We make instruments for life science labs, and our customers want one bench unit for both glowing blots and stained gels.
We need a chemiluminescence and gel imaging cabinet, run from a PC over USB.

1. Volume is 300 a year. Works cost is at most €2,200 without camera, lens and filters, and tooling at most €5,000 in all.
2. It images samples up to 200 x 200 mm whole. Blots glow by themselves for up to 10 minutes in a lit lab, without fogging. Gels are lit from below at 302 nm, and markers are pictured in white light.
3. Camera and lens are under contract. The camera is 80 x 80 x 75 mm, cooled, 24 V 36 W, with a C-mount and an 11.3 mm square sensor. The lens is 25 mm, 54 mm across and 70 mm long.
4. The PC selects a clear view or any of four filters in M52 x 0.75 rings.
5. Users also cut bands from a UV-lit gel, with both hands, from the front.
6. Opening the unit cuts the UV without relying on software. UV for cutting needs a deliberate act and a screen before the face.
7. Nothing the user opens, pulls or shuts takes more than 40 N.
8. Closed, it is at most 430 mm wide, 470 deep and 800 high. Two people carry it, so 40 kg at most.
9. With everything open it stands on a 10 degree slope. An open door survives a 60 N knock at its free edge.
10. Surfaces that samples touch are wiped with water and 70% ethanol, and carry 20 N. Spills must not reach the electrics.
11. It runs on 100 to 240 V at 5 to 40 °C, to IEC 61010-1.

We have sheet metal, welding, machining, plastics routing, painting and assembly in house. Regular suppliers do castings, mouldings, extrusions, vacuum forming, rubber, glass, anodising, springs and circuit boards.

## Design

**What the sensor and the bench decide**

A 200 mm sample on an 11.3 mm sensor is a reduction of 17.7. With a 25 mm lens the sample lies about 25 x (2 + 17.7 + 0.06) = 494 mm from the sensor. I set 500, which gives a field of 203 mm.

A mirror could fold that path. In a cabinet 470 deep, the camera and lens lying flat take 145 mm and the sample's centre lies at least 135 behind the front, which leaves about 190 for the horizontal leg. The mirror would then be roughly 110 x 155 mm, front-silvered, and one more surface to lose light and gather dust. The 800 mm of height makes it unnecessary. The camera looks straight down, and the cabinet ends up 710 high.

**Bringing the UV table to the user**

Cutting needs the gel in the open with the lamps under it. A second UV table beside the chamber would make two 300 mm tables, 600 wide against 430. One in front would be 648 deep against 470. So the whole lamp box is a drawer, 300 wide and 324 deep, on two bought ball slides with 300 of travel. The slides are 350 long, and each runner is sawn off and deburred flush with the drawer's front, so that no end stands out near the hands.

Six 8 W tubes lie at 35 mm pitch under a 210 mm clear window of UV-pass glass. The glass is 220 square and 3 thick, and rests on a 5 mm ledge. Sprung balls in the slides hold the drawer home, so that the window stays centred under the lens. I estimate 10.7 N of holding, against 4.6 kg x 9.81 x sin 10° = 7.8 N on the slope.

**Two boxes, so that air moves and light does not**

The cooled camera needs air, but the chamber may have no openings to light. In a single box every vent would need a light trap. I put a matt black darkroom inside a white, vented shell. Camera, supply and controller sit on the darkroom's roof, in a bay with side vents and an 80 mm fan at the back. Cables enter through glands and one panel socket, and a bead of sealant closes the stitched seams.

The two boxes have about 1.8 m² of sheet. In 1.2 mm steel that is 17 kg. In 2 mm it would be 28 kg, which takes a 35 kg cabinet to 46. So the sheet is 1.2 mm, with 3 mm only at the door frame, the darkroom's front and the hinges.

**A door that seals within 40 N**

A foam ring 7 wide on the door is squeezed from 8 to 5 mm against the darkroom's front. Its length is about 1,450 mm, so at 3 kPa it pushes with 1,450 x 7 x 0.003 = 30 N, about half of it at the catch. A sponge of 30 kPa would push with 300 N and break the limit by itself.

A bought double roller catch holds the free edge. I estimate 27 N to open and 36 N to shut. The fingers pull in a recess in the free edge, so no handle stands out.

Two concealed hinges carry the door. A 3 mm plate and a channel along the wall back each one, to take the leverage of a knock.

**Keeping UV off the user**

A plunger switch near the hinge is pressed 2 mm by the shut door and switches at 1.5. It therefore opens after 0.5 mm, when the free edge is about 5 mm ajar. The lamp current runs through this switch, so software has no say.

For cutting, a 4 mm amber acrylic shield stands in a slot at the drawer's front and leans 30 degrees back over the gel. A magnet in its tongue works a reed switch. A relay bridges the door switch only when the user presses the red rocker with the door open and the shield in place. A hardware latch drops out if the shield is lifted, the door is shut or power fails.

**Five views under the lens**

Five 54 mm filter rims in a row make a strip of 270 mm, which must shift by 216. It would sweep 486 mm in a chamber 327 wide. A wheel 160 across does the same in its own circle, turned by a stepper in 72 degree steps.

The wheel hangs 5 mm below the lens. The widest ray leaves the lens's 32 mm opening at its edge, with a slope of (141 - 16) / 413 = 0.30. At the filter's lower face, 15 mm down, it is 20.6 mm from the axis, and the ring is clear to 23.5.

**Liquid below, mains above**

Mains stays in the upper bay, with an inlet and an enclosed 24 V supply. Camera, tubes, motor, white lamps and fans add up to 36 + 48 + 10 + 6 + 3 = 103 W, so I take a 150 W unit. Only 24 V goes down to the drawer, where the ballast raises it for the tubes.

The drawer's table and walls are one welded hood in stainless 304, open below. Its edge hangs 2 mm lower than the lamp pan inside, so spills run off outside. The glass stands 0.3 mm above the table in silicone that is struck off level. Blots can lie in a loose polypropylene dish.

**What 300 a year and €5,000 of tools allow**

A moulded housing of this size would spend the tooling money many times over. Shell, darkroom, door and drawer are laser-cut, bent, welded and powder coated, with inside bends of one thickness, save for the large outer corners, and pressed-in nuts for threads in the 1.2 mm sheet. Base, sill, shield holder, camera mount and filter wheel are milled aluminium, and the hub is turned. The ABS lid is routed. The only special tools are a simple one for the vacuum-formed dish and a steel-rule die for the sponge pad under the camera. Slides, hinges, catch, switches, fans, supply, tubes and lamp holders are catalogue units.

**Putting it together**

1. Weld, coat and seal the darkroom, then screw it to the base and feet.
2. Through its mouth, fit the catch, white lamps and slide rails. Glands, supply and controller go on the roof.
3. Lower camera, lens and mount on to the roof as one unit, then hang the wheel drive below and screw in the filter.
4. Build the drawer: glass, switches, shield holder, then the pan with its lamps.
5. Lower the shell over the darkroom and screw it up from below.
6. Fit the door switch, hinges and door, then set the catch.
7. Fit rear panel and lid, slide in the drawer and plug in its cord.

**Check against the brief**

- Volume: the processes suit 300 a year. Works cost and tooling: not costed, which must be done before release. Sheet metal, milling and catalogue units serve them.
- Sample of 200 mm: to be tested. The 203 mm field, which the filter ring does not cut, leaves only 1.4 mm at each side, and a camera tilt of about 0.16 degrees uses that up. The loose dish is flat over only 198 mm and has round corners, so the largest blots lie on the glass.
- 302 nm and white light: met, with the six tubes and two side lamps. Ten minutes without fogging: to be tested.
- Camera, lens and USB: met, with both at contract size and the camera wired to the USB socket. Clear view and four filters: to be tested. The five threaded places are there, but choice by the PC isn't shown. The USB lead ends at the camera, whose link to the controller must be proved to carry the wheel's commands.
- Cutting from the front: to be tested. With the drawer home, the window's rear edge lies 30 + 162 + 105 = 297 mm behind the face of the door frame. Slides with 250 mm of travel would leave 47 mm of it inside, and the 300 mm chosen bring the whole window out. The cord behind the drawer must then reach about 415 mm, and is 430 long. The hands must reach round the sides of the 240 mm wide shield, and cutting that way must be tried.
- UV cut on opening, and the screen: to be tested. The shut door presses its switch only 0.5 mm past the switching point. The shield covers only the face of a user in front. Gloves, sleeves and a UV visor are still needed. The circuit must also be shown to cut the UV if the bridging relay welds.
- 40 N: missed by estimate in one case. To shut the door takes 36 N in front of the catch, still to be tested, but 36 x 344 / 190 = 65 N at the door's middle. The striker needs a gentler front ramp, or the buyer must say whether only a push at the free edge counts.
- Size: met, at 385 x 419 x 710 mm over knuckles, button and inlet, against 430 x 470 x 800. Mass: met, at 35 kg against 40.
- Slope of 10 degrees: to be tested. The open drawer moves the centre of mass forward by 4.6 x 300 / 35 = 39 mm, and the door, of about 4 kg, by up to 4 x 175 / 35 = 20 mm more, so the front feet stand only 22 mm behind the face of the door frame.
- Knock of 60 N: missed by estimate. The door frame may start to yield at about 27 N. A stay, clear of gasket and drawer, must stop the door before the hinges do; its anchors and the load left on the frame have to be worked out for 60 N.
- Wiping: met for the glass, silicone and polypropylene that samples touch. The paint on the drawer's table is to be tested with ethanol. The shield takes water only, since ethanol crazes acrylic.
- 20 N on the glass: met. In the middle it gives about 3 x 20 / (2π x 3²) x 3.6 = 4 MPa, against the 7 MPa or so usual for annealed glass under lasting load.
- Spills: to be tested, by pouring over the table, rocker and shield switch.
- Supply voltage: met, as the bought supply takes 100 to 240 V. IEC 61010-1: to be tested, with the door's earth bond, which runs only through its hinges. 5 to 40 °C: missed by estimate. One transistor on the controller is reckoned at 184 °C against a limit of 150, and must be relieved before release. A heat sink or a type with less loss must bring its rise over a 40 °C room from 144 K to at most 85 K, which leaves 25 K below the limit for what the estimate misses. The lamp box, with 48 W in a closed darkroom, must be tested at 40 °C too, since its cut-out opens at 60.

Two more points stay open. The catch has little in hand over the gasket when it draws the door in, so only the 3 kPa foam will do, and the two must be measured together. And until the stay is fitted, only the hinges stop the door, at 180 degrees, so it can be forced past.

I have yet to work the door's stay, the striker's gentler ramp and the cooler transistor into the model below. All three hold up its release, the ramp unless the buyer counts only a push at the free edge.

design.py (build123d, millimetres) builds the pieces and their assembly, and ends with product, the parts list, where each made piece names the folder of its shop programs. Its other words: bodies: what moves as one, the first standing still; joins: how the copies of a body hold; joints: a tree, each at 0 in the pose drawn; after: joints that move first; holds_by: the pair that keeps a setting, or hand, or load; loose: taken away before the rest moves; stops: copies that meet at the end of a range; followers: pushed along until they touch; springs: their two ends; cables: drawn only; order: each copy with the way it comes from, and how far; show: about six seconds of the product at work; comes_out: pulls right out; bends: pressed aside as the other moves; carries: the load of its use; yearly: how many are made in a year; spec: the ratings, loads, sizes and flows of such a product. Part 1 of 3:

FILE: design.py
"""Chemiluminescence and gel imaging cabinet."""
from math import cos, radians, sin, tan

from build123d import *

# y = 0 is the face of the door frame. Door pieces are built shut, drawer pieces with the drawer's front at y = 0.

T, PLATE = 1.2, 3  # the two sheet thicknesses; each is bent at an inside radius of one thickness
H = T / 2
M3_CLEAR, M4_CLEAR, M3_CLINCH, M4_CLINCH = 3.4, 4.5, 4.2, 5.4
M3_SINK, M4_SINK = 6.72, 8.96  # ISO 10642 heads

# Cabinet
X, FRONT, BACK, CORNER = 190, -30, 380, 15
MIDDLE = (FRONT + BACK) / 2
FOOT_H, BASE_T, BASE_CHAMFER = 12, 8, 4
DECK = FOOT_H + BASE_T
BROW, TOP, LID_T, LID_CHAMFER = 462, 700, 10, 5
FLANGE, FLANGE_Y, RETURN_X = 17, (12, 353), 152
SHELL_SCREWS = [(s * (X - 10), y) for s in (-1, 1) for y in (50, 315)]
FEET = [(s * 160, y) for s in (-1, 1) for y in (22, 355)]
INSERT_D, INSERT_DEPTH = 5, 7.5
EAVE, DRIP_L, DRIP_W, DRIP_DEPTH, DRIP_Y = 7, 345, 2.5, 1.5, BACK + 4  # the lid overhangs the rear panel, with a drip groove
LID_STUDS, LID_SHOULDER = [(s * (X - 10), FLANGE_Y[0] + 10) for s in (-1, 1)], 6  # the lid slides back into slots on these
LID_SCREWS, LID_LOCKS = [(s * 120, BACK - 11) for s in (-1, 1)], [(s * 60, TOP - 9) for s in (-1, 1)]  # angle to lid, rear panel to angle
VENT_Z, VENT_PITCH, VENT_ROW, VENT_D, VENT_SLOT = 643, 11.5, 8, 3, 10
VENT_HALVES = (7, 7, 8, 8, 8, 8, 8, 8, 7, 7)
POCKET_Z, POCKET_L, POCKET_W, POCKET_DEPTH, POCKET_R = 475, 100, 40, 21, 8
BUTTON, BUTTON_D = (X, 23, 603), 22
STRIP_Z, STRIP_L, STRIP_W, ACRYLIC_T = 581, 300, 50, 2
DOORWAY_X, DOORWAY_Z, DOORWAY_R = (-172, 178), (34, 437), 12  # the hinge side is the wider

# Rear panel
REAR_SCREWS = [(s * (RETURN_X + 11), z) for s in (-1, 1) for z in (DECK + 30, (DECK + TOP) / 2, TOP - 30)]
BAY_Z, FAN, FAN_T, FAN_PITCH, INLET_X, USB_X, EARTH_X = 642, 80, 25, 71.5, -105, 105, -62
FAN_SCREWS = [(i * FAN_PITCH / 2, BAY_Z + j * FAN_PITCH / 2) for i in (-1, 1) for j in (-1, 1)]
INLET_W, INLET_H, INLET_PITCH, USB_W, USB_PITCH = 28, 48, 40, 14, 28
INLET_SCREWS = [(INLET_X + s * INLET_PITCH / 2, BAY_Z) for s in (-1, 1)]
USB_SCREWS = [(USB_X + s * USB_PITCH / 2, BAY_Z) for s in (-1, 1)]
SHELL_EARTH = (REAR_SCREWS[0][0], BACK, BAY_Z - 15)

# Door
GAP, DOOR_OPEN = 2, 128
DOOR_TOP = BROW - GAP
PIVOT = (-X, -GAP / 2)
HINGE_Z, HINGE_X, HINGE_L, HINGE_W, HINGE_PITCH, EAR_T = (122, 382), -180.5, 45, 12, 33, 2.5
LINK_W, LINK_DEPTH, KNUCKLE_D, CUP_L = 14, 7, 6, 18
HINGE_SCREWS = [(HINGE_X, z + s * HINGE_PITCH / 2) for z in HINGE_Z for s in (-1, 1)]
MORTISE_PLAY, BAR_X, DOUBLER_L, RIB_W, RIB_D = 1, -155, 72, 50, 7
LINER_T, GASKET_T, GASKET_W = 3, 8, 7
LINER_Y = LINER_T - GAP
CATCH_X, CATCH_Z, CATCH_W, CATCH_L, CATCH_Y, CATCH_PLAY = 154, 240, 15, 54, 8, 1.5
ROLLER_D, ROLLER_L, ROLLER_Y, ROLLER_Z, ROLLER_LIFT = 8, 9, 13, 5.5, 5
FORK_H, CATCH_SPRING_D, CATCH_WIRE, CATCH_SPRING_L, CATCH_SPIGOT_D = 5, 9, 0.9, 11.5, 6.6  # a fork and a spring behind each roller
CATCH_SEAT = ROLLER_Z + FORK_H + CATCH_SPRING_L
STRIKER_SCREWS = [(CATCH_X, CATCH_Z + s * 20) for s in (-1, 1)]
CATCH_SCREWS = [(23, CATCH_Z + s * 12) for s in (-1, 1)]  # in wide holes: the catch is set in depth and height
RECESS_L, RECESS_Y, RECESS_DEPTH = 110, -19, 20  # for the fingers, in the door's free edge
SILL_SCREWS = [(s * 140, (FRONT - GAP) / 2) for s in (-1, 1)]
BADGE, BADGE_L, BADGE_W = (126, 49), 90, 30
DOOR_SWITCH, DOOR_SWITCH_D = (-150, PLATE, 417), 16

# Drawer
DRAWER_X, DRAWER_L, DRAWER_Z, TABLE = 150, 324, 45, 115
HOME, OUT, TRAVEL = 30, 80, 300  # its front when home, how far it stands out, its stroke
SLIDE_T, SLIDE_W, SLIDE_L, SLIDE_Z, SLIDE_HOLES, SLIDE_WEB = 13.3, 35, 350, 77, (28, 260), 1.5  # a 12.7 slide wants 12.7 to 13.5 between coated walls
SLIDE_Y, CHANNEL_Z = -16, 7  # the slides are longer than the drawer; their runners are sawn flush with its front
HOLD_D, HOLD_X, HOLD_Y, HOLD_Z, HOLD_SPRING_D, HOLD_WIRE, HOLD_SPRING_L = 4, 5, SLIDE_L - 8, 4.95, 3.8, 0.5, 8.5  # each slide's sprung hold-in ball
HOLD_SEAT = HOLD_Z - (HOLD_D ** 2 - (HOLD_SPRING_D - 2 * HOLD_WIRE) ** 2) ** 0.5 / 2 - HOLD_SPRING_L  # the ball nests in the end coil
BUMP_Y, BUMP_H, BUMP_ANGLE = HOLD_Y + 2, 1, 30  # it rides over this bump in the runner's channel
WINDOW, GLASS, GLASS_T, JOINT, BED, FRAME_T, FRAME_W = 210, 220, 3, 1.5, 0.5, 2, 12
OPENING, LEDGE_Z = GLASS + 2 * JOINT, TABLE - T - FRAME_T
GLASS_TOP = LEDGE_Z + BED + GLASS_T  # 0.3 over the table, so that nothing stands on it
HOLDER_X, HOLDER_D, HOLDER_H, HOLDER_BEVEL, TAB_X = 143, 18, 18, 15, 121
TAB_Z, HOLDER_CBORE_D, HOLDER_CBORE = TABLE - HOLDER_H / 2, 6, 3.5
SHIELD_W, SHIELD_L, SHIELD_T, SHIELD_R, LEAN = 240, 224, 4, 8, 30  # extruded sheet, within 0.3 of its thickness
TONGUE_W, SLOT_L, SLOT_W, SLOT_DEPTH, SLOT_Y, LEAD_IN_W = 222, 227, 4.6, 14, -5, 7
DRAINS, DRAIN_D, DRAIN_DEPTH = [(s * 70, -11, TABLE - HOLDER_H) for s in (-1, 1)], 4, 7
DETENT_X, DETENT_D, DETENT_L, BALL_D, BALL_LIFT, DIMPLE_D = 95, 5, 6, 4, 1, 3.5  # sprung balls that lock the tongue
SENSOR_D, SENSOR_ROOM_D, SENSOR_ROOM = 8, 11, 2.5
KEY_D, KEY_T, KEY_Y = 6, 3, 6  # the magnet in the shield's tongue
HANDLE_Z, HANDLE_PITCH = 78, 64
ROCKER, ROCKER_W, ROCKER_H, ROCKER_PIVOT, THROW = (125, 0, 70), 22, 28, 2, 10
STEM_D, STEM_L, CLICK_D, CLICK_L, CLICK_SPRING_D, CLICK_WIRE, CLICK_SPRING_L = 5, 10.5, 3, 7, 2.8, 0.4, 10  # the sprung plunger in the rocker's stem
BLADE_Y, BLADE_L, BLADE_W, BLADE_T, BLADE_TILT, WELL_Y = 14, 8, 5, 0.5, 20, 16.5  # the contact blade that it rides on
CLICK_TIP = ((BLADE_Y - ROCKER_PIVOT) * cos(radians(BLADE_TILT)) - CLICK_D / 2) / cos(radians(BLADE_TILT + THROW)) + CLICK_D / 2  # from the pivot
CLICK_SEAT = CLICK_TIP - CLICK_L - CLICK_SPRING_L
GRIP, GRIP_D, CORD_D, EARTH_DRAWER_X = (-135, DRAWER_L, 95), 13, 7, -132
PAN_EARTH, BACK_EARTH = (EARTH_DRAWER_X, 280), (EARTH_DRAWER_X, DRAWER_L, 72)

# Lamp box
PAN_X, PAN_Y, PAN_Z, PAN_H = DRAWER_X - T - 0.5, DRAWER_L / 2 - T - 0.5, DRAWER_Z + 2, 14  # inside the drawer's walls, above their drip edge
TOP_SCREWS = [(DRAWER_L / 2 + s * 100, PAN_Z + 8) for s in (-1, 1)]
TUBE_D, TUBE_L, TUBE_Z, PIN_PITCH, PIN_D = 16, 288, 92, 4.75, 2.3  # T5 tube with G5 caps
TUBES = [(i - 2.5) * 35 for i in range(6)]
SOCKET_T, SOCKET_FOOT = 9, (12, 6)
SOCKET_Y = TUBE_L / 2 + 0.7 + SOCKET_T / 2
REFLECTOR_Z, REFLECTOR_X, REFLECTOR_L, WING, WING_ANGLE = PAN_Z + 25, 104, 314, 28, 75
REFLECTOR_SCREWS = [(s * 70, DRAWER_L / 2 + y) for s in (-1, 1) for y in (-115, 115)]
BALLAST_L, BALLAST_W, BALLAST_H = 180, 80, 21
BALLAST_STUDS = [(0, DRAWER_L / 2 + s * (BALLAST_L / 2 + 7)) for s in (-1, 1)]
LAMP_FAN_X, LAMP_FAN, LAMP_FAN_T, LAMP_FAN_PITCH = -75, 60, 15, 50
LAMP_FAN_STUDS = [(LAMP_FAN_X + s * LAMP_FAN_PITCH / 2, DRAWER_L / 2 + s * LAMP_FAN_PITCH / 2) for s in (-1, 1)]
CUT_OUT = (70, DRAWER_L / 2)
TRAY, TRAY_LIP, TRAY_T, TRAY_DRAFT = 204, 10, 1.8, 30  # formed from 2 mm sheet

# Darkroom
DARK_X, DARK_FRONT, DARK_BACK, ROOF = DRAWER_X + SLIDE_T, 2 * PLATE, 373, 590
MOUTH_Z, MASK_X = (DRAWER_Z - 2, 352), X - 3
JAMB_X, JAMB_Y, JAMB_Z, JAMB_D, NOTCH_Z, NOTCH_W = 133, 12, (128, 325), 22, (139, 296), 10
AXIS_Y = HOME + DRAWER_L / 2
LED_Z, LED_L, LED_PITCH, LED_STANDOFF = 280, 170, 186, 18
LED_X = DARK_X + T - LED_STANDOFF
LED_SCREWS = [(AXIS_Y + s * LED_PITCH / 2, LED_Z) for s in (-1, 1)]
RAIL_SCREWS = [(HOME + SLIDE_Y + y, SLIDE_Z) for y in SLIDE_HOLES]
FLOOR_SCREWS = [(s * 135, y) for s in (-1, 1) for y in (130, 330)]  # behind the open drawer
FLOOR_HOLE = 5.5  # lets the darkroom be set against the door frame
LAP_Z, BEAD = BROW - 15, 3
CORD_SOCKET, CORD_SOCKET_D, CORD_PLUG_L = (DARK_X, 359, 200), 16, 40

# Optics and upper bay. 500 from window to sensor gives a field of 203 square.
MOUNT, MOUNT_T, MOUNT_R, PAD_T, PAD_SET, SPACER_D, PORT_D = 112, 6, 8, 3, 2, 8, 58
MOUNT_SCREWS = [(i * 47, j * 47) for i in (-1, 1) for j in (-1, 1)]
CAMERA_SCREWS = [(i * 31, j * 31) for i in (-1, 1) for j in (-1, 1)]
CAMERA_Z, CAMERA_W, CAMERA_H = ROOF + PAD_SET + MOUNT_T, 80, 75
C_MOUNT, LENS_D, LENS_L = 25.4, 54, 70
WHEEL_Z, WHEEL_D, WHEEL_T, FILTER_R, PLACES = 518, 160, 5, 50, 5
FILTER_D, FILTER_PITCH, FILTER_THREAD = 52, 0.75, 3  # filter thread M52 x 0.75
WHEEL_Y = AXIS_Y + FILTER_R
SEATS = [(FILTER_R * sin(radians(360 / PLACES * i)), -FILTER_R * cos(radians(360 / PLACES * i))) for i in range(PLACES)]
HOME_R, MAGNET_D, MAGNET_T, MAGNET_SEAT = 68, 4, 2, 4.1
MAGNET = (0, HOME_R)
HUB_D, HUB_L, HUB_FLANGE_D, HUB_FLANGE_T, SPIGOT_D, SPIGOT_L, SHAFT_D, SET_Z = 14, 13, 28, 5, 10, 3, 5, 9
SPIGOT_PLAY = 0.1
HUB_SCREWS = [(10.5 * cos(radians(a)), 10.5 * sin(radians(a))) for a in (60, 180, 300)]
BRACKET_Z, BRACKET_X, BRACKET_W, BRACKET_STUD = 538, 86, 40, 98
MOTOR, MOTOR_L, PILOT_D = 35, 34, 22  # NEMA 14
MOTOR_SCREWS = [(i * 13, j * 13) for i in (-1, 1) for j in (-1, 1)]
SUPPLY, SUPPLY_W, SUPPLY_L, SUPPLY_H = (-112, 190), 97, 159, 30
SUPPLY_SCREWS = [(0, -39), (0, 39)]
BOARD, BOARD_W, BOARD_L, BOARD_T, BOARD_Z = (112, 165), 80, 120, 1.6, ROOF - T + 8
BOARD_HOLES = [(i * (BOARD_W / 2 - 5), j * (BOARD_L / 2 - 5)) for i in (-1, 1) for j in (-1, 1)]
PLUGS = {"drawer": (-27, 51), "door": (0, 51), "supply": (19, 51), "camera": (26, 37), "left lamp": (-35, -8), "right lamp": (-35, -17), "fan": (-35, -26),
         "motor": (-26, -53), "home": (-10, -53), "link": (2, -53), "lens": (14, -53)}  # pin 1 of each
GLANDS = {name: (15 + 25 * i, 300) for i, name in enumerate(("left lamp", "motor", "home", "lens", "door", "right lamp"))}  # one cable each
GLAND_D, ROOF_EARTH, MAINS_EARTH = 12, (-112, 310), (-75, 335)

UP, DOWN, LEFT, RIGHT, FORE, AFT = (0, 0, 1), (0, 0, -1), (-1, 0, 0), (1, 0, 0), (0, -1, 0), (0, 1, 0)
CUT = Mode.SUBTRACT


def span(half, middle=0):
    return middle - half, middle + half


def about(centre, points):
    return [(centre[0] + x, centre[1] + y) for x, y in points]


def at(point, way=UP):
    return Plane(point, z_dir=way).location


def upright(y):
    """The plane of x and z at y; it faces the front."""
    return Plane.XZ.offset(-y)


def block(x, y, z, mode=Mode.ADD):
    with Locations((sum(x) / 2, sum(y) / 2, sum(z) / 2)):
        Box(abs(x[1] - x[0]), abs(y[1] - y[0]), abs(z[1] - z[0]), mode=mode)


def rods(d, length, points=((0, 0, 0),), way=UP, mode=Mode.ADD):
    with Locations(*[at(p, way) for p in points]):
        Cylinder(d / 2, length, align=(Align.CENTER, Align.CENTER, Align.MIN), mode=mode)


def circles(d, points, mode=CUT):
    with Locations(*points):
        Circle(d / 2, mode=mode)


def folded(plane, middle_line, reach, t=T, r=T):
    """A bent strip of sheet; reach is its extent along the plane's normal."""
    with BuildPart() as strip:
        with BuildSketch(plane.offset(reach[0])):
            with BuildLine():
                FilletPolyline(*middle_line, radius=r + t / 2)
            trace(line_width=t)
        extrude(amount=reach[1] - reach[0], dir=plane.z_dir)
    return strip.part


def pan(x, y, h):
    """An open box of 2 x by 2 y, with relieved corners and its end walls lapped over its sides."""
    with BuildPart() as p:
        add(folded(Plane.XZ, [(H - x, h), (H - x, H), (x - H, H), (x - H, h)], span(y - 3 * T)))
        add(folded(Plane.YZ, [(H - y, h), (H - y, H), (y - H, H), (y - H, h)], span(x - 3 * T)))
        for s in (-1, 1):
            block(span(x), (s * y, s * (y - T)), (3 * T, h))
            block((s * x, s * (x - T)), span(y - T - 0.2), (3 * T, h))
    return p.part


def rounded_plate(length, width, t, r):
    with BuildPart() as p:
        with BuildSketch():
            RectangleRounded(length, width, r)
        extrude(amount=t)
    return p.part


def vent_field():
    places = [(i, row) for row, half in enumerate(VENT_HALVES) for i in range(-half, half + 1)]
    spots = lambda odd: [(i * VENT_PITCH, (row - (len(VENT_HALVES) - 1) / 2) * VENT_ROW) for i, row in places if (i + row) % 2 == odd]
    with BuildSketch() as s:
        with Locations(*spots(1)):
            SlotOverall(VENT_SLOT, VENT_D)
        circles(VENT_D, spots(0), Mode.ADD)
    return s.sketch


def grille(d):
    """Slots in front of a fan."""
    rows = int((d / 2 - 4) / 6.5)
    with BuildSketch() as s:
        for row in range(-rows, rows + 1):
            with Locations((0, 6.5 * row)):
                SlotOverall(round(2 * ((d / 2 - 3) ** 2 - (6.5 * row) ** 2) ** 0.5), 4)
    return s.sketch


def mortises():
    """Cut-outs for the hinges' ears, open to the edge for their links."""
    with BuildSketch() as s:
        with Locations(*[(HINGE_X, z) for z in HINGE_Z]):
            SlotOverall(HINGE_L + 2 * MORTISE_PLAY, HINGE_W + 0.8, rotation=90)  # sideways, the darkroom is set to them
            Rectangle(HINGE_W, LINK_W + 2 * MORTISE_PLAY, align=(Align.MAX, Align.CENTER))
    return s.sketch


def cup_notches():
    for z in HINGE_Z:
        block((-X, HINGE_X + HINGE_W / 2 + MORTISE_PLAY), span(20), span(CUP_L / 2 + MORTISE_PLAY, z), CUT)


def link_notches():
    for z in HINGE_Z:
        block(span(2 * T, -X), span(LINK_DEPTH + 0.5, PIVOT[1]), span(LINK_W / 2 + MORTISE_PLAY, z), CUT)


def plinth(y, round_end):
    """Black plate under the cabinet or the door, chamfered below."""
    with BuildPart() as p:
        with BuildSketch(Plane.XY.offset(FOOT_H)) as s:
            with Locations((0, sum(y) / 2)):
                Rectangle(2 * X, y[1] - y[0])
            ends = s.vertices().group_by(Axis.Y)
            fillet(ends[round_end], CORNER)
            fillet(ends[1 - round_end], BASE_CHAMFER + 1)
        extrude(amount=BASE_T)
        chamfer(p.edges().group_by(Axis.Z)[0], BASE_CHAMFER)
    return p.part


def sunk_holes(d, sink, points, way):
    with Locations(*[at(q, way) for q in points]):
        CounterSinkHole(d / 2, sink / 2, depth=12, counter_sink_angle=90)


# ---- Cabinet

def make_base():
    with BuildPart() as p:
        add(plinth((0, BACK), 1))
        with Locations((0, BACK / 2, FOOT_H)):
            add(rounded_plate(246, 316, BASE_T, 20), mode=CUT)  # saves weight
        sunk_holes(M4_CLEAR, M4_SINK, [(*q, FOOT_H) for q in SHELL_SCREWS], DOWN)
        rods(4, BASE_T, [(*q, FOOT_H) for q in FEET + FLOOR_SCREWS], mode=CUT)  # M4
    return p.part


def make_shell():
    x, front, back = X - H, FRONT + H, BACK - H
    with BuildPart() as p:
        add(folded(Plane.XY, [(-RETURN_X, back), (-x, back), (-x, front), (x, front), (x, back), (RETURN_X, back)], (DECK, TOP), r=CORNER - T))
        block(span(X), (FRONT, 0), (DECK, BROW), CUT)
        link_notches()
        for z in (DECK, TOP):  # bend reliefs at the flanges' ends
            block(span(X), (FLANGE_Y[0] - T, FLANGE_Y[1] + T), span(3 * T, z), CUT)
        for s in (-1, 1):
            lip = s * (X - FLANGE)
            add(folded(upright(0), [(lip, DECK + H), (s * x, DECK + H), (s * x, TOP - H), (lip, TOP - H)], (-FLANGE_Y[1], -FLANGE_Y[0])))
        with BuildSketch(Plane.YZ):
            with Locations((MIDDLE, VENT_Z)):
                add(vent_field())
            with Locations((MIDDLE, POCKET_Z)):
                RectangleRounded(POCKET_L, POCKET_W, POCKET_R)
        extrude(amount=X, both=True, mode=CUT)
        rods(BUTTON_D + 0.3, T, [BUTTON], LEFT, CUT)
        rods(M4_CLINCH, T, [(*q, DECK) for q in SHELL_SCREWS], mode=CUT)
        with BuildSketch(Plane.XY.offset(TOP)):
            with Locations(*[(x, y - 6) for x, y in LID_STUDS]):
                SlotCenterToCenter(14, LID_SHOULDER + 0.6, rotation=90)
        extrude(amount=-T, mode=CUT)
        rods(M4_CLINCH, T, [(x, BACK, z) for x, z in REAR_SCREWS], FORE, CUT)
        rods(4, T, [SHELL_EARTH], FORE, CUT)
    return p.part


def doorway(inset=0):
    with BuildSketch() as s:
        with Locations((sum(DOORWAY_X) / 2, sum(DOORWAY_Z) / 2)):
            RectangleRounded(DOORWAY_X[1] - DOORWAY_X[0] - 2 * inset, DOORWAY_Z[1] - DOORWAY_Z[0] - 2 * inset, DOORWAY_R - inset)
    return s.sketch


def inside_of_shell():
    with BuildPart() as p:
        with BuildSketch():
            with Locations((0, MIDDLE)):
                RectangleRounded(2 * (X - T), BACK - FRONT - 2 * T, CORNER - T)
        extrude(amount=TOP)
    return p.part


def make_door_frame():
    """The white frame round the doorway; its top flange closes the overhang."""
    with BuildPart() as p:
        add(folded(Plane.YZ, [(PLATE / 2, DECK), (PLATE / 2, BROW + PLATE / 2), (FRONT, BROW + PLATE / 2)], span(X), PLATE, PLATE))
        add(inside_of_shell(), mode=Mode.INTERSECT)
        with BuildSketch(upright(0)):
            add([doorway(), mortises()])
        extrude(amount=-PLATE, mode=CUT)
    return p.part


def make_pocket():
    return pan(POCKET_L / 2 + T, POCKET_W / 2 + T, POCKET_DEPTH)


def make_lid():
    with BuildPart() as p:
        with Locations((0, MIDDLE + EAVE / 2)):
            add(rounded_plate(2 * X, BACK + EAVE - FRONT, LID_T, CORNER))
        chamfer(p.edges().group_by(Axis.Z)[-1], LID_CHAMFER)
        rods(INSERT_D, INSERT_DEPTH, [(*q, 0) for q in LID_STUDS + LID_SCREWS], mode=CUT)
        with BuildSketch():
            with Locations((0, DRIP_Y)):
                SlotOverall(DRIP_L, DRIP_W)
        extrude(amount=DRIP_DEPTH, mode=CUT)
    return p.part


def make_lid_angle():
    """Backs the rear panel's top edge; two screws from behind lock the lid."""
    with BuildPart() as p:
        add(folded(Plane.YZ, [(BACK - 18, TOP - H), (BACK - H, TOP - H), (BACK - H, TOP - 16)], span(RETURN_X - 2)))
        rods(M4_CLEAR, T, [(*q, TOP) for q in LID_SCREWS], DOWN, CUT)
        rods(M4_CLINCH, T, [(x, BACK, z) for x, z in LID_LOCKS], FORE, CUT)
    return p.part


def make_front_strip():
    return rounded_plate(STRIP_L, STRIP_W, ACRYLIC_T, 8)


def make_rear_panel():
    with BuildPart() as p:
        with BuildSketch(upright(BACK)):
            with Locations((0, (DECK + TOP) / 2)):
                RectangleRounded(2 * (X - CORNER), TOP - DECK, 3)
            with Locations((0, BAY_Z)):
                add(grille(FAN), mode=CUT)
            with Locations((INLET_X, BAY_Z)):
                Rectangle(INLET_W + 0.4, INLET_H + 0.4, mode=CUT)
            with Locations((USB_X, BAY_Z)):
                Rectangle(USB_W, USB_W, mode=CUT)
            circles(M4_CLEAR, REAR_SCREWS + LID_LOCKS)
            circles(5.2, FAN_SCREWS)
            circles(M3_CLEAR, INLET_SCREWS + USB_SCREWS)
            circles(4, [(EARTH_X, BAY_Z)])
        extrude(amount=-T)
    return p.part


# ---- Darkroom

def make_darkroom_body():  # floor, back, roof and upper front
    with BuildPart() as p:
        add(folded(Plane.YZ, [(DARK_FRONT, DECK + H), (DARK_BACK - H, DECK + H), (DARK_BACK - H, ROOF - H), (DARK_FRONT + H, ROOF - H),
                              (DARK_FRONT + H, LAP_Z)], span(DARK_X)))
        rods(FLOOR_HOLE, T, [(*q, DECK) for q in FLOOR_SCREWS], mode=CUT)
        with BuildSketch(Plane.XY.offset(ROOF)):
            circles(PORT_D, [(0, AXIS_Y)], Mode.ADD)
            circles(M4_CLINCH, about((0, AXIS_Y), MOUNT_SCREWS), Mode.ADD)
            circles(4, [(-BRACKET_STUD, WHEEL_Y), (BRACKET_STUD, WHEEL_Y), ROOF_EARTH, MAINS_EARTH], Mode.ADD)
            circles(M3_CLEAR, about(SUPPLY, SUPPLY_SCREWS), Mode.ADD)
            circles(M3_CLINCH, about(BOARD, BOARD_HOLES), Mode.ADD)
            circles(GLAND_D + 0.3, GLANDS.values(), Mode.ADD)
        extrude(amount=-T, mode=CUT)
    return p.part


def make_darkroom_side():
    with BuildPart() as p:
        with BuildSketch(Plane.YZ) as s:
            with Locations((DARK_FRONT, DECK)):
                Rectangle(DARK_BACK - DARK_FRONT, ROOF - DECK, align=Align.MIN)
            fillet([v for v in s.vertices() if (v.X, v.Y) != (DARK_FRONT, DECK)], 2 * T)
            circles(M4_CLINCH, RAIL_SCREWS)
            circles(M3_CLINCH, LED_SCREWS)
        extrude(amount=T)
    return p.part


def make_socket_side():
    """The right wall, which takes the socket for the drawer's cord."""
    with BuildPart() as p:
        add(make_darkroom_side())
        rods(CORD_SOCKET_D + 0.3, T, [(0, *CORD_SOCKET[1:])], RIGHT, CUT)
    return p.part


def make_darkroom_front():
    with BuildPart() as p:
        with BuildSketch(upright(PLATE)):
            with Locations((0, (DECK + BROW) / 2)):
                RectangleRounded(2 * MASK_X, BROW - DECK, 2)
            with Locations((0, sum(MOUTH_Z) / 2)):
                RectangleRounded(2 * DARK_X, MOUTH_Z[1] - MOUTH_Z[0], 10, mode=CUT)
            circles(M3_CLEAR, HINGE_SCREWS)
        extrude(amount=-PLATE)
        rods(DOOR_SWITCH_D + 0.3, PLATE, [DOOR_SWITCH], AFT, CUT)
        cup_notches()
    return p.part


def make_hinge_plate():
    """Doubles the darkroom's front behind the lower hinge; its twin lies behind the upper one."""
    with BuildPart() as p:
        with BuildSketch(upright(DARK_FRONT)):
            with Locations((-MASK_X, HINGE_Z[0])):
                RectangleRounded(MASK_X - DARK_X - T, DOUBLER_L, 1, align=(Align.MIN, Align.CENTER))
            circles(3, HINGE_SCREWS[:2])  # M3
        extrude(amount=-PLATE)
        cup_notches()
    return p.part


def make_hinge_rib():
    """A channel along the left wall behind each hinge; it takes the door's leverage at the open stop."""
    z = RIB_W / 2 - H
    return folded(upright(0), [(0, -z), (H - RIB_D, -z), (H - RIB_D, z), (0, z)], (10 - DARK_BACK, -DARK_FRONT - PLATE))


def jamb(s):
    """An angle at the side of the mouth; its inner leg runs between two round reliefs."""
    inner, rear = s * (JAMB_X + H), JAMB_Y + JAMB_D
    with BuildPart() as p:
        add(folded(Plane.XY, [(inner, rear), (inner, JAMB_Y + H), (s * DARK_X, JAMB_Y + H)], (NOTCH_Z[0] + NOTCH_W / 2, NOTCH_Z[1] - NOTCH_W / 2)))
        fillet(p.edges().filter_by(Axis.X).group_by(Axis.Y)[-1], 4)
        for z in ((JAMB_Z[0], NOTCH_Z[0] + NOTCH_W / 2), (NOTCH_Z[1] - NOTCH_W / 2, JAMB_Z[1])):
            block((s * JAMB_X, s * DARK_X), (JAMB_Y, JAMB_Y + T), z)
        with BuildSketch(upright(JAMB_Y)):
            with Locations(*[(s * JAMB_X, z) for z in NOTCH_Z]):
                SlotOverall(18, NOTCH_W)
        extrude(amount=-T, mode=CUT)
    return p.part


def make_left_jamb():
    return jamb(-1)


def make_right_jamb():
    with BuildPart() as p:
        add(jamb(1))
        block((CATCH_X - CATCH_W / 2 - 1, DARK_X), (JAMB_Y, JAMB_Y + T), span(CATCH_L / 2, CATCH_Z), CUT)
        rods(3 + 2 * CATCH_PLAY, T, [(JAMB_X, *q) for q in CATCH_SCREWS], RIGHT, CUT)
    return p.part


# ---- Door

def make_door_skin():
    with BuildPart() as p:
        add(folded(Plane.XY, [(H - X, -GAP), (H - X, FRONT + H), (X - H, FRONT + H), (X - H, -GAP)], (DECK, DOOR_TOP), r=CORNER - T))
        link_notches()
        with BuildSketch(Plane.XY.offset(CATCH_Z)):  # the recess's mouth, cut square to the sheet
            x, y, dy = X - CORNER, FRONT + CORNER, RECESS_Y - FRONT - CORNER
            dx = (CORNER ** 2 - dy ** 2) ** 0.5
            Polygon((x, y), (x + 2 * dx, y + 2 * dy), (x + 2 * dx, 0), (x, 0), align=None)
        extrude(amount=RECESS_L / 2, both=True, mode=CUT)
    return p.part


def make_door_grip():
    """Lines the recess; the fingers pull on its floor."""
    with BuildPart() as p:
        with Locations(Plane((X, RECESS_Y - T, CATCH_Z), RIGHT, AFT)):
            add(pan(RECESS_DEPTH + T, RECESS_L / 2 + T, -GAP - RECESS_Y))
        add(inside_of_shell(), mode=Mode.INTERSECT)
        block((X - 2 * T, X), span(T, RECESS_Y), span(RECESS_L, CATCH_Z), CUT)  # room for the weld
    return p.part


def make_door_inner():
    y = -GAP - H
    with BuildPart() as p:
        add(folded(Plane.YZ, [(FRONT, DECK + H), (y, DECK + H), (y, DOOR_TOP - H), (FRONT, DOOR_TOP - H)], span(X)))
        add(inside_of_shell(), mode=Mode.INTERSECT)
        with BuildSketch(upright(-GAP)):
            add(mortises())
            with Locations((0, sum(DOORWAY_Z) / 2)):
                RectangleRounded(250, 340, 20)  # saves weight under the liner
            circles(M3_CLINCH, STRIKER_SCREWS, Mode.ADD)
        extrude(amount=T, mode=CUT)
        rods(M4_CLINCH, T, [(*q, DECK) for q in SILL_SCREWS], mode=CUT)
    return p.part


def make_hinge_bar():
    """An angle that closes the skin's corner to a tube."""
    y = -GAP - T - PLATE / 2
    with BuildPart() as p:
        add(folded(Plane.XY, [(T - X, y), (BAR_X, y), (BAR_X, FRONT + T)], (HINGE_Z[0] - 40, HINGE_Z[1] + 40), PLATE, PLATE))
        rods(3, PLATE, [(x, -GAP - T, z) for x, z in HINGE_SCREWS], FORE, CUT)  # M3
        cup_notches()
    return p.part


def make_sill():
    with BuildPart() as p:
        add(plinth((FRONT, -GAP), 0))
        sunk_holes(M4_CLEAR, M4_SINK, [(*q, FOOT_H) for q in SILL_SCREWS], DOWN)
    return p.part


def make_liner():
    with BuildPart() as p:
        with BuildSketch(upright(LINER_Y)):
            add(doorway(GAP + GASKET_W + 1))  # the gasket has room to bulge
            circles(M3_CLEAR, STRIKER_SCREWS)
        extrude(amount=LINER_T)
    return p.part


def make_door_plate():
    return rounded_plate(BADGE_L, BADGE_W, ACRYLIC_T, 8)


# ---- Drawer

def make_drawer_top():
    """Table and side walls in one sheet. With front and back it is a closed hood over the lamps: spills run off outside."""
    x = DRAWER_X - H
    with BuildPart() as p:
        add(folded(upright(0), [(-x, DRAWER_Z), (-x, TABLE - H), (x, TABLE - H), (x, DRAWER_Z)], (T - DRAWER_L, -T)))
        with Locations((0, DRAWER_L / 2, TABLE - T)):
            add(rounded_plate(OPENING, OPENING, T, 2 + JOINT), mode=CUT)
        rods(M4_CLINCH, 2 * DRAWER_X, [(-DRAWER_X, SLIDE_Y + y, SLIDE_Z) for y in SLIDE_HOLES], RIGHT, CUT)
        rods(4, 2 * DRAWER_X, [(-DRAWER_X, *q) for q in TOP_SCREWS], RIGHT, CUT)
    return p.part


def drawer_end(y):
    with BuildPart() as p:
        block(span(DRAWER_X), (y, y + T), (DRAWER_Z, TABLE))
        fillet(p.edges().filter_by(Axis.Y).group_by(Axis.Z)[-1], 2 * T)
    return p.part


def make_drawer_front():
    with BuildPart() as p:
        add(drawer_end(0))
        rods(M3_CLINCH, T, [(s * TAB_X, 0, TAB_Z) for s in (-1, 1)], AFT, CUT)
        rods(M4_CLEAR, T, [(s * HANDLE_PITCH / 2, 0, HANDLE_Z) for s in (-1, 1)], AFT, CUT)
        rods(SENSOR_D + 0.2, T, [(0, 0, TAB_Z)], AFT, CUT)
        block(span(ROCKER_W / 2 + 0.1, ROCKER[0]), (0, T), span(ROCKER_H / 2 + 0.1, ROCKER[2]), CUT)
    return p.part


def make_drawer_back():
    with BuildPart() as p:
        add(drawer_end(DRAWER_L - T))
        rods(GRIP_D + 0.3, T, [GRIP], FORE, CUT)
        rods(4, T, [BACK_EARTH], FORE, CUT)
    return p.part


def make_drawer_pan():
    """Carries the lamps. Its fan and vents lie under the reflector, out of their light."""
    with BuildPart() as p:
        with Locations((0, DRAWER_L / 2, PAN_Z)):
            add(pan(PAN_X, PAN_Y, PAN_H))
        block(span(ROCKER_W / 2 + 2, ROCKER[0]), (0, 3 * T), (ROCKER[2] - ROCKER_H / 2 - 1.5, TABLE), CUT)
        rods(M3_CLINCH, 2 * DRAWER_X, [(-DRAWER_X, *q) for q in TOP_SCREWS], RIGHT, CUT)
        with BuildSketch(Plane.XY.offset(PAN_Z)):
            with Locations((LAMP_FAN_X, DRAWER_L / 2), *about((-LAMP_FAN_X, DRAWER_L / 2), [(0, -30), (0, 30)])):
                add(grille(LAMP_FAN))
            circles(4, [PAN_EARTH], Mode.ADD)
            circles(M3_CLINCH, REFLECTOR_SCREWS, Mode.ADD)
            circles(3, BALLAST_STUDS + LAMP_FAN_STUDS, Mode.ADD)
        extrude(amount=T, mode=CUT)
    return p.part


def square_frame(inside, t):
    with BuildPart() as p:
        add(rounded_plate(OPENING + 2 * FRAME_W, OPENING + 2 * FRAME_W, t, 2))
        add(rounded_plate(inside, inside, t, 2 + JOINT), mode=CUT)
    return p.part


def make_window_frame():
    return square_frame(OPENING, FRAME_T)


def make_retainer():  # the ledge under the glass
    return square_frame(WINDOW, T)


def make_reflector():
    x, z = REFLECTOR_X + WING * cos(radians(WING_ANGLE)), H + WING * sin(radians(WING_ANGLE))
    with BuildPart() as p:
        add(folded(Plane.XZ, [(-x, z), (-REFLECTOR_X, H), (REFLECTOR_X, H), (x, z)], span(REFLECTOR_L / 2, -DRAWER_L / 2)))
        with BuildSketch():
            with Locations(*[(x, DRAWER_L / 2 + s * SOCKET_Y) for x in TUBES for s in (-1, 1)]):
                Rectangle(SOCKET_FOOT[0] + 0.2, SOCKET_FOOT[1] + 0.2)
            circles(M3_CLEAR, REFLECTOR_SCREWS, Mode.ADD)
            circles(M4_CLEAR, [CUT_OUT], Mode.ADD)
        extrude(amount=T, mode=CUT)
    return p.part


SLOT_PLANE = Plane((0, SLOT_Y, TABLE), x_dir=RIGHT, z_dir=(0, sin(radians(LEAN)), cos(radians(LEAN))))
DETENTS = [SLOT_PLANE.location * at((x, SLOT_W / 2, KEY_Y - SLOT_DEPTH), FORE) for x in span(DETENT_X)]  # in the slot's back wall


def make_shield_holder():
    nose, land = HOLDER_X - HOLDER_BEVEL, HOLDER_BEVEL - HOLDER_D
    with BuildPart() as p:
        with BuildSketch(Plane.XY.offset(TABLE)):
            Polygon((-HOLDER_X, 0), (-HOLDER_X, land), (-nose, -HOLDER_D), (nose, -HOLDER_D), (HOLDER_X, land), (HOLDER_X, 0), align=None)
        extrude(amount=-HOLDER_H)
        with BuildSketch(SLOT_PLANE):
            SlotOverall(SLOT_L, SLOT_W)
        extrude(amount=SLOT_DEPTH, both=True, mode=CUT)
        with BuildSketch(Plane.XY.offset(TABLE)):
            with Locations((0, SLOT_Y)):
                SlotCenterToCenter(SLOT_L - SLOT_W, LEAD_IN_W)
        extrude(amount=0.5 - LEAD_IN_W / 2, taper=45, mode=CUT)
        rods(DRAIN_D, DRAIN_DEPTH, DRAINS, mode=CUT)
        with Locations(*DETENTS):
            Cylinder(DETENT_D / 2, HOLDER_D, align=(Align.CENTER, Align.CENTER, Align.MAX), mode=CUT)
        with Locations(*[at((s * TAB_X, -HOLDER_D, TAB_Z), FORE) for s in (-1, 1)]):
            CounterBoreHole(M3_CLEAR / 2, HOLDER_CBORE_D / 2, HOLDER_CBORE)
        rods(SENSOR_ROOM_D, SENSOR_ROOM, [(0, 0, TAB_Z)], FORE, CUT)
    return p.part


def make_shield():
    shoulder = SLOT_DEPTH + 4
    with BuildPart() as p:
        with BuildSketch():
            with Locations((0, shoulder)):
                RectangleRounded(SHIELD_W, SHIELD_L - 4, SHIELD_R, align=(Align.CENTER, Align.MIN))
            RectangleRounded(TONGUE_W, 2 * shoulder, 3, align=(Align.CENTER, Align.MIN))
            circles(KEY_D + 0.2, [(0, KEY_Y)])
            circles(DIMPLE_D, [(x, KEY_Y) for x in span(DETENT_X)])
        extrude(amount=SHIELD_T)
    return p.part


def dish(inset, top):
    """The tray's outside, or what lies inset within it, up to the height top."""
    half = TRAY / 2 - inset * tan(radians(45 - TRAY_DRAFT / 2))
    with BuildPart() as p:
        with BuildSketch(Plane.XY.offset(inset)):
            RectangleRounded(2 * half, 2 * half, 12 + half - TRAY / 2)
        extrude(amount=top - inset, taper=-TRAY_DRAFT)
        fillet(p.edges().group_by(Axis.Z)[0], 3 + TRAY_T - inset)
    return p.part


def make_blot_tray():
    with BuildPart() as p:
        add(dish(0, TRAY_LIP))
        add(dish(TRAY_T, TRAY_LIP + 1), mode=CUT)
    return p.part


# ---- Optics

def make_camera_pad():
    with BuildPart() as p:
        add(rounded_plate(MOUNT, MOUNT, PAD_T, MOUNT_R))
        rods(PORT_D, PAD_T, mode=CUT)
        rods(SPACER_D + 0.5, PAD_T, [(*q, 0) for q in MOUNT_SCREWS], mode=CUT)
    return p.part


def make_camera_mount():
    with BuildPart() as p:
        add(rounded_plate(MOUNT, MOUNT, MOUNT_T, MOUNT_R))
        rods(PORT_D, MOUNT_T, mode=CUT)
        rods(M4_CLEAR, MOUNT_T, [(*q, 0) for q in MOUNT_SCREWS], mode=CUT)
        sunk_holes(M3_CLEAR, M3_SINK, [(*q, 0) for q in CAMERA_SCREWS], DOWN)
    return p.part


def make_wheel_bracket():
    top, tip = ROOF - T - BRACKET_Z - H, BRACKET_STUD + 8
    with BuildPart() as p:
        add(folded(Plane.XZ, [(-tip, top), (-BRACKET_X, top), (-BRACKET_X, H), (BRACKET_X, H), (BRACKET_X, top), (tip, top)], span(BRACKET_W / 2)))
        with BuildSketch():
            circles(PILOT_D + 0.3, [(0, 0)], Mode.ADD)
            circles(M3_CLEAR, MOTOR_SCREWS, Mode.ADD)
            circles(SENSOR_D + 0.2, [(HOME_R, 0)], Mode.ADD)
            circles(M4_CLEAR, [(-BRACKET_STUD, 0), (BRACKET_STUD, 0)], Mode.ADD)
        extrude(amount=top + H, mode=CUT)
    return p.part


def make_filter_wheel():
    with BuildPart() as p:
        rods(WHEEL_D, WHEEL_T)
        rods(FILTER_D, WHEEL_T, [(*q, 0) for q in SEATS], mode=CUT)  # M52 x 0.75: filters screw in from below, through the doorway
        rods(SPIGOT_D, WHEEL_T, mode=CUT)
        rods(M3_CLEAR, WHEEL_T, [(*q, 0) for q in HUB_SCREWS], mode=CUT)
        rods(MAGNET_SEAT, MAGNET_T, [(*MAGNET, WHEEL_T)], DOWN, CUT)
    return p.part


def make_wheel_hub():
    with BuildPart() as p:
        rods(HUB_FLANGE_D, HUB_FLANGE_T)
        rods(HUB_D, HUB_L)
        rods(SPIGOT_D - SPIGOT_PLAY, SPIGOT_L, way=DOWN)
        rods(SHAFT_D, HUB_L + SPIGOT_L, [(0, 0, -SPIGOT_L)], mode=CUT)
        rods(3, HUB_FLANGE_T, [(*q, 0) for q in HUB_SCREWS], mode=CUT)  # M3
        rods(3, HUB_D, [(0, 0, SET_Z)], RIGHT, CUT)  # M3
    return p.part


def make_controller():
    with BuildPart() as p:
        add(rounded_plate(BOARD_W, BOARD_L, BOARD_T, 2))
        rods(3.2, BOARD_T, [(*q, 0) for q in BOARD_HOLES], mode=CUT)
    return p.part


# ---- Bought units

def hinge_half(s, seat):
    u, mid = HINGE_X - PIVOT[0], LINK_W / 4
    with BuildPart() as p:
        with BuildSketch(upright(s * seat)):
            with Locations((u, 0)):
                SlotOverall(HINGE_L, HINGE_W, rotation=90)
        extrude(amount=s * EAR_T)
        block(span(HINGE_W / 2, u), (s * seat, s * 13), span(CUP_L / 2))
        block((0, u), (s * 1, s * LINK_DEPTH), span(LINK_W / 2))
        rods(KNUCKLE_D, LINK_W, [(0, 0, -LINK_W / 2)])
        if s > 0:
            rods(KNUCKLE_D + 0.4, 2 * mid + 0.1, [(0, 0, -mid - 0.05)], mode=CUT)
            rods(3, LINK_W, [(0, 0, -LINK_W / 2)])
        else:
            rods(KNUCKLE_D + 0.4, mid, [(0, 0, mid), (0, 0, -2 * mid)], mode=CUT)
            rods(3.06, LINK_W, [(0, 0, -LINK_W / 2)], mode=CUT)
        sunk_holes(M3_CLEAR, M3_SINK, [(u, s * (seat - EAR_T), z) for z in span(HINGE_PITCH / 2)], (0, -s, 0))
    return p.part


def make_gasket():
    """Soft foam, squeezed from 8 to 5 at 3 kPa: 16 N at the 30 N catch."""
    with BuildPart() as p:
        with BuildSketch(upright(-GAP)):
            add(doorway(GAP))
            add(doorway(GAP + GASKET_W), mode=CUT)
        extrude(amount=-GASKET_T)
    return p.part


def make_seam_sealant():
    """A bead inside every stitched seam of the darkroom."""
    depth, height = DARK_BACK - DARK_FRONT - 2 * T, ROOF - DECK - 2 * T
    with BuildPart() as p:
        with BuildSketch(Plane.YZ.offset(-DARK_X), Plane.YZ.offset(DARK_X - BEAD)):
            with Locations(((DARK_FRONT + DARK_BACK) / 2, (DECK + ROOF) / 2)):
                RectangleRounded(depth, height, T)
                Rectangle(depth - 2 * BEAD, height - 2 * BEAD, mode=CUT)
        extrude(amount=BEAD)
        front = (DARK_FRONT, DARK_FRONT + T + BEAD)
        block(span(DARK_X), front, (DECK + T, LAP_Z))
        block(span(DARK_X), front, (DECK + T + BEAD, LAP_Z - BEAD), CUT)
    return p.part


def make_window_seal():
    """The silicone in which the glass is bedded, struck off level with the table."""
    with BuildPart() as p:
        add(rounded_plate(OPENING, OPENING, TABLE - LEDGE_Z, 2 + JOINT))
        add(rounded_plate(WINDOW, WINDOW, BED, 2 + JOINT), mode=CUT)
        with Locations((0, 0, BED)):
            add(rounded_plate(GLASS, GLASS, GLASS_T, 2), mode=CUT)
    return p.part


def make_catch():
    foot = JAMB_X + T - CATCH_X
    with BuildPart() as p:
        block(span(CATCH_W / 2), (CATCH_Y, 28), span(CATCH_SEAT + 1))
        block((foot, 0), (18, 28), span(21))
        block(span(5.5), (CATCH_Y, 26), span(CATCH_SEAT), CUT)
        for s in (-1, 1):
            rods(CATCH_SPIGOT_D, 2, [(0, ROLLER_Y, s * CATCH_SEAT)], (0, 0, -s))
        with BuildSketch(Plane.YZ):
            with Locations(*[(ROLLER_Y, s * (ROLLER_Z + ROLLER_LIFT / 2)) for s in (-1, 1)]):
                SlotCenterToCenter(ROLLER_LIFT, 3.06, rotation=90)
        extrude(amount=CATCH_W, both=True, mode=CUT)
        rods(3, 8, [(foot, y, z - CATCH_Z) for y, z in CATCH_SCREWS], RIGHT, CUT)
    return p.part


def make_catch_roller():
    with BuildPart() as p:
        Cylinder(ROLLER_D / 2, ROLLER_L)
        Cylinder(1.5, CATCH_W)
    return p.part


def make_catch_fork():
    """Takes the spring's force to the roller's pin."""
    with BuildPart() as p:
        block(span(5.4), span(CATCH_SPRING_D / 2), (0, FORK_H))
        block(span(ROLLER_L / 2 + 0.1), span(CATCH_SPRING_D / 2), (0, ROLLER_D / 2 + 0.2), CUT)
        rods(3, CATCH_W, [(-CATCH_W / 2, 0, 0)], RIGHT, CUT)
        rods(CATCH_SPIGOT_D, 2, [(0, 0, FORK_H)])
    return p.part


def make_striker():
    """The rollers, still 1.5 up its rear ramp, draw its shoulder against the catch."""
    shoulder = CATCH_Y - LINER_Y
    with BuildPart() as p:
        for side, width in (([(0, 27), (T, 27), (T, 14), (shoulder, 8)], 14), ([(shoulder, 1.5), (11.5, 1.5), (17, 4.5), (23.5, 0.6)], 8)):
            with BuildSketch(Plane.YZ):
                Polygon(*side, *[(y, -z) for y, z in reversed(side)], align=None)
            extrude(amount=width / 2, both=True)
        rods(M3_CLEAR, T, [(0, 0, z - CATCH_Z) for _, z in STRIKER_SCREWS], AFT, CUT)
    return p.part

def make_slide_rail():
    # Outer member of a ball slide. The middle member, which passes between the screws' heads, and the balls are left out
    with BuildPart() as p:
        block((3, SLIDE_T), (0, SLIDE_L + 2), span(SLIDE_W / 2))
        block((3, 4.5), (0, SLIDE_L), span(12), CUT)
        block((4.5, SLIDE_T - SLIDE_WEB), (0, SLIDE_L), span(15), CUT)
        for s in (-1, 1):
            block((7.7, SLIDE_T - SLIDE_WEB), (SLIDE_L - TRAVEL - 10, SLIDE_L - TRAVEL - 5), (s * 8, s * 12))
        rods(M4_CLEAR, SLIDE_WEB, [(SLIDE_T, y, 0) for y in SLIDE_HOLES], LEFT, CUT)
        block((2, SLIDE_T), (HOLD_Y - 4, SLIDE_L), (HOLD_SEAT - 1, CHANNEL_Z - BUMP_H - 0.2))  # the detent's housing, whose mouth keeps the ball in
        rods(HOLD_D + 0.06, HOLD_Z - HOLD_SEAT, [(HOLD_X, HOLD_Y, HOLD_SEAT)], mode=CUT)
        with Locations((HOLD_X, HOLD_Y, HOLD_Z)):
            Sphere(HOLD_D / 2 + 0.03, mode=CUT)
    return p.part


def make_slide_runner():
    # Its release lever lifts the stops, so that the drawer comes right out; the link between them is left out
    with BuildPart() as p:
        block((0, 4.6), (-SLIDE_Y, SLIDE_L), span(11.9))
        block((4.6, 7.5), (-SLIDE_Y, SLIDE_L), span(14.95))
        block((SLIDE_WEB, 7.5), (0, SLIDE_L), span(CHANNEL_Z), CUT)
        with BuildSketch(Plane.YZ):
            Polygon((BUMP_Y, CHANNEL_Z - BUMP_H), *[(y, CHANNEL_Z) for y in span(BUMP_H / tan(radians(BUMP_ANGLE)), BUMP_Y)], align=None)
        extrude(amount=7.5, dir=RIGHT)
        block((SLIDE_WEB, 5), (80, 120), span(2))  # the lever
        for s in (-1, 1):
            block((7.5, 9), (SLIDE_L - 5, SLIDE_L), (s * 8, s * 12))
        rods(M4_CLEAR, SLIDE_WEB, [(0, y, 0) for y in SLIDE_HOLES], RIGHT, CUT)
    return p.part


def make_handle():
    with BuildPart() as p:
        with BuildSketch():
            with BuildLine():
                ThreePointArc((-44, 0), (0, -22), (44, 0))
                ThreePointArc((-27, 0), (0, -18), (27, 0))
                Line((-44, 0), (-27, 0))
                Line((27, 0), (44, 0))
            make_face()
        extrude(amount=4, both=True)
        rods(4, 6, [(s * HANDLE_PITCH / 2, 0, 0) for s in (-1, 1)], FORE, CUT)
    return p.part


def make_rocker_body():
    well = STEM_L * sin(radians(THROW)) + STEM_D / 2 * cos(radians(THROW))
    with BuildPart() as p:
        block(span(ROCKER_W / 2 + 1.5), (-2, 0), span(ROCKER_H / 2 + 1.5))
        block(span(ROCKER_W / 2), (0, 18), span(ROCKER_H / 2))
        block(span(5), (T, T + 2), span(ROCKER_H / 2 + 0.6))  # snap barbs
        block(span(10.1), (-2, 9), span(13), CUT)
        block(span(STEM_D / 2 + 1), (9, WELL_Y), span(well), CUT)  # its walls stop the stem both ways
        rods(2.06, ROCKER_W, [(-ROCKER_W / 2, ROCKER_PIVOT, 0)], RIGHT, CUT)
        for z in (-6, 6):
            block(span(3.15), (18, 26), span(0.4, z))
    return p.part


def make_rocker():
    with BuildPart() as p:
        with BuildSketch(Plane.YZ):
            Polygon((-8.5, -11), (-6, 0), (-8.5, 11), (2, 12), (5, 0), (2, -12), align=None)
        extrude(amount=10, both=True)
        rods(2, ROCKER_W, [(-ROCKER_W / 2, ROCKER_PIVOT, 0)], RIGHT)
        rods(STEM_D, STEM_L, [(0, ROCKER_PIVOT, 0)], AFT)
        rods(CLICK_D + 0.1, STEM_L - CLICK_SEAT, [(0, ROCKER_PIVOT + CLICK_SEAT, 0)], AFT, CUT)
    return p.part.moved(Pos(0, -ROCKER_PIVOT, 0))


def make_rocker_plunger():
    with BuildPart() as p:
        Sphere(CLICK_D / 2)
        rods(CLICK_D, CLICK_L - CLICK_D / 2, way=DOWN)
    return p.part


def make_contact_blade():
    half, drop = BLADE_L / 2, BLADE_L / 2 * tan(radians(BLADE_TILT))
    ridge = [(BLADE_Y + drop, -half), (BLADE_Y, 0), (BLADE_Y + drop, half)]
    with BuildPart() as p:
        with BuildSketch(Plane.YZ):
            Polygon(*[(y + BLADE_T, z) for y, z in ridge], *reversed(ridge), align=None)
        extrude(amount=BLADE_W / 2, both=True)
        block(span(BLADE_W / 2), (BLADE_Y + BLADE_T, WELL_Y), span(0.4))
    return p.part


def barrel(d, length, bezel_d, bore=0, bore_depth=0):
    """Threaded body of a panel switch or sensor; the panel's face is z = 0."""
    with BuildPart() as p:
        rods(bezel_d, 1.5)
        chamfer(p.edges().group_by(Axis.Z)[-1], 0.6)
        rods(d, length, way=DOWN)
        if bore:
            rods(bore + 0.1, bore_depth + 1.5, [(0, 0, 1.5)], DOWN, CUT)
    return p.part


def plunger(d, length, tip):
    with BuildPart() as p:
        rods(d, length)
        fillet(p.edges().group_by(Axis.Z)[-1], tip)
    return p.part


def make_uv_tube():
    with BuildPart() as p:
        rods(TUBE_D, TUBE_L, [(0, -TUBE_L / 2, 0)], AFT)
        rods(PIN_D, TUBE_L + 14, [(x, -TUBE_L / 2 - 7, 0) for x in span(PIN_PITCH / 2)], AFT)
    return p.part


def make_tube_socket():
    """G5 twist socket with a snap foot; the tube lies toward +y."""
    z, face = TUBE_Z - REFLECTOR_Z - T, SOCKET_T / 2
    with BuildPart() as p:
        block(span(9), span(face), (0, z))
        rods(18, SOCKET_T, [(0, -face, z)], AFT)
        block(span(SOCKET_FOOT[0] / 2), span(SOCKET_FOOT[1] / 2), (-5, 0))
        block(span(SOCKET_FOOT[0] / 2 + 0.6), span(2), (-T - 1.5, -T))
        rods(PIN_PITCH + PIN_D, 7.5, [(0, face, z)], FORE, CUT)
        block(span(1.3), (face - 7.5, face), (z, z + 9), CUT)
    return p.part


def make_ballast():
    with BuildPart() as p:
        block(span(BALLAST_W / 2), span(BALLAST_L / 2), (0, BALLAST_H))
        block(span(20), span(BALLAST_L / 2 + 13), (0, 1.5))
        rods(M3_CLEAR, 1.5, [(x, y - DRAWER_L / 2, 0) for x, y in BALLAST_STUDS], mode=CUT)
    return p.part


def make_cut_out():
    """Bimetal thermostat; it hangs on its stud under the reflector."""
    with BuildPart() as p:
        rods(16, 11, way=DOWN)
        rods(4, 6)
        block(span(15), span(2.4), (-11, -10.2))
    return p.part


def make_led_bar():
    """Stands on its posts at x = 0 and shines inward and down."""
    with BuildPart() as p:
        with BuildSketch(Plane.XZ):
            Polygon((0, -9), (3, -9), (12, 5), (12, 9), (0, 9), align=None)
        extrude(amount=LED_L / 2, both=True)
        block((0, 2), span(LED_PITCH / 2 + 5), span(6))
        rods(M3_CLEAR, 2, [(0, y, 0) for y in span(LED_PITCH / 2)], RIGHT, CUT)
    return p.part


def make_camera():
    with BuildPart() as p:
        add(rounded_plate(CAMERA_W, CAMERA_W, CAMERA_H, 8))
        for z in range(40, 70, 6):  # cooling fins
            for s in (-1, 1):
                block((s * 25, s * CAMERA_W), span(CAMERA_W), (z, z + 3), CUT)
        rods(C_MOUNT, 14, mode=CUT)  # C-mount, down to the sensor's window; 17.526 to the sensor
        rods(3, 8, [(*q, 0) for q in CAMERA_SCREWS], mode=CUT)
    return p.part


def make_lens():
    with BuildPart() as p:
        rods(C_MOUNT, 3.8)  # C-mount
        rods(36, 12, way=DOWN)
        rods(LENS_D, LENS_L - 12, [(0, 0, -12)], DOWN)
        rods(32, 3, [(0, 0, -LENS_L)], mode=CUT)
        rods(21, 3.8, mode=CUT)
    return p.part
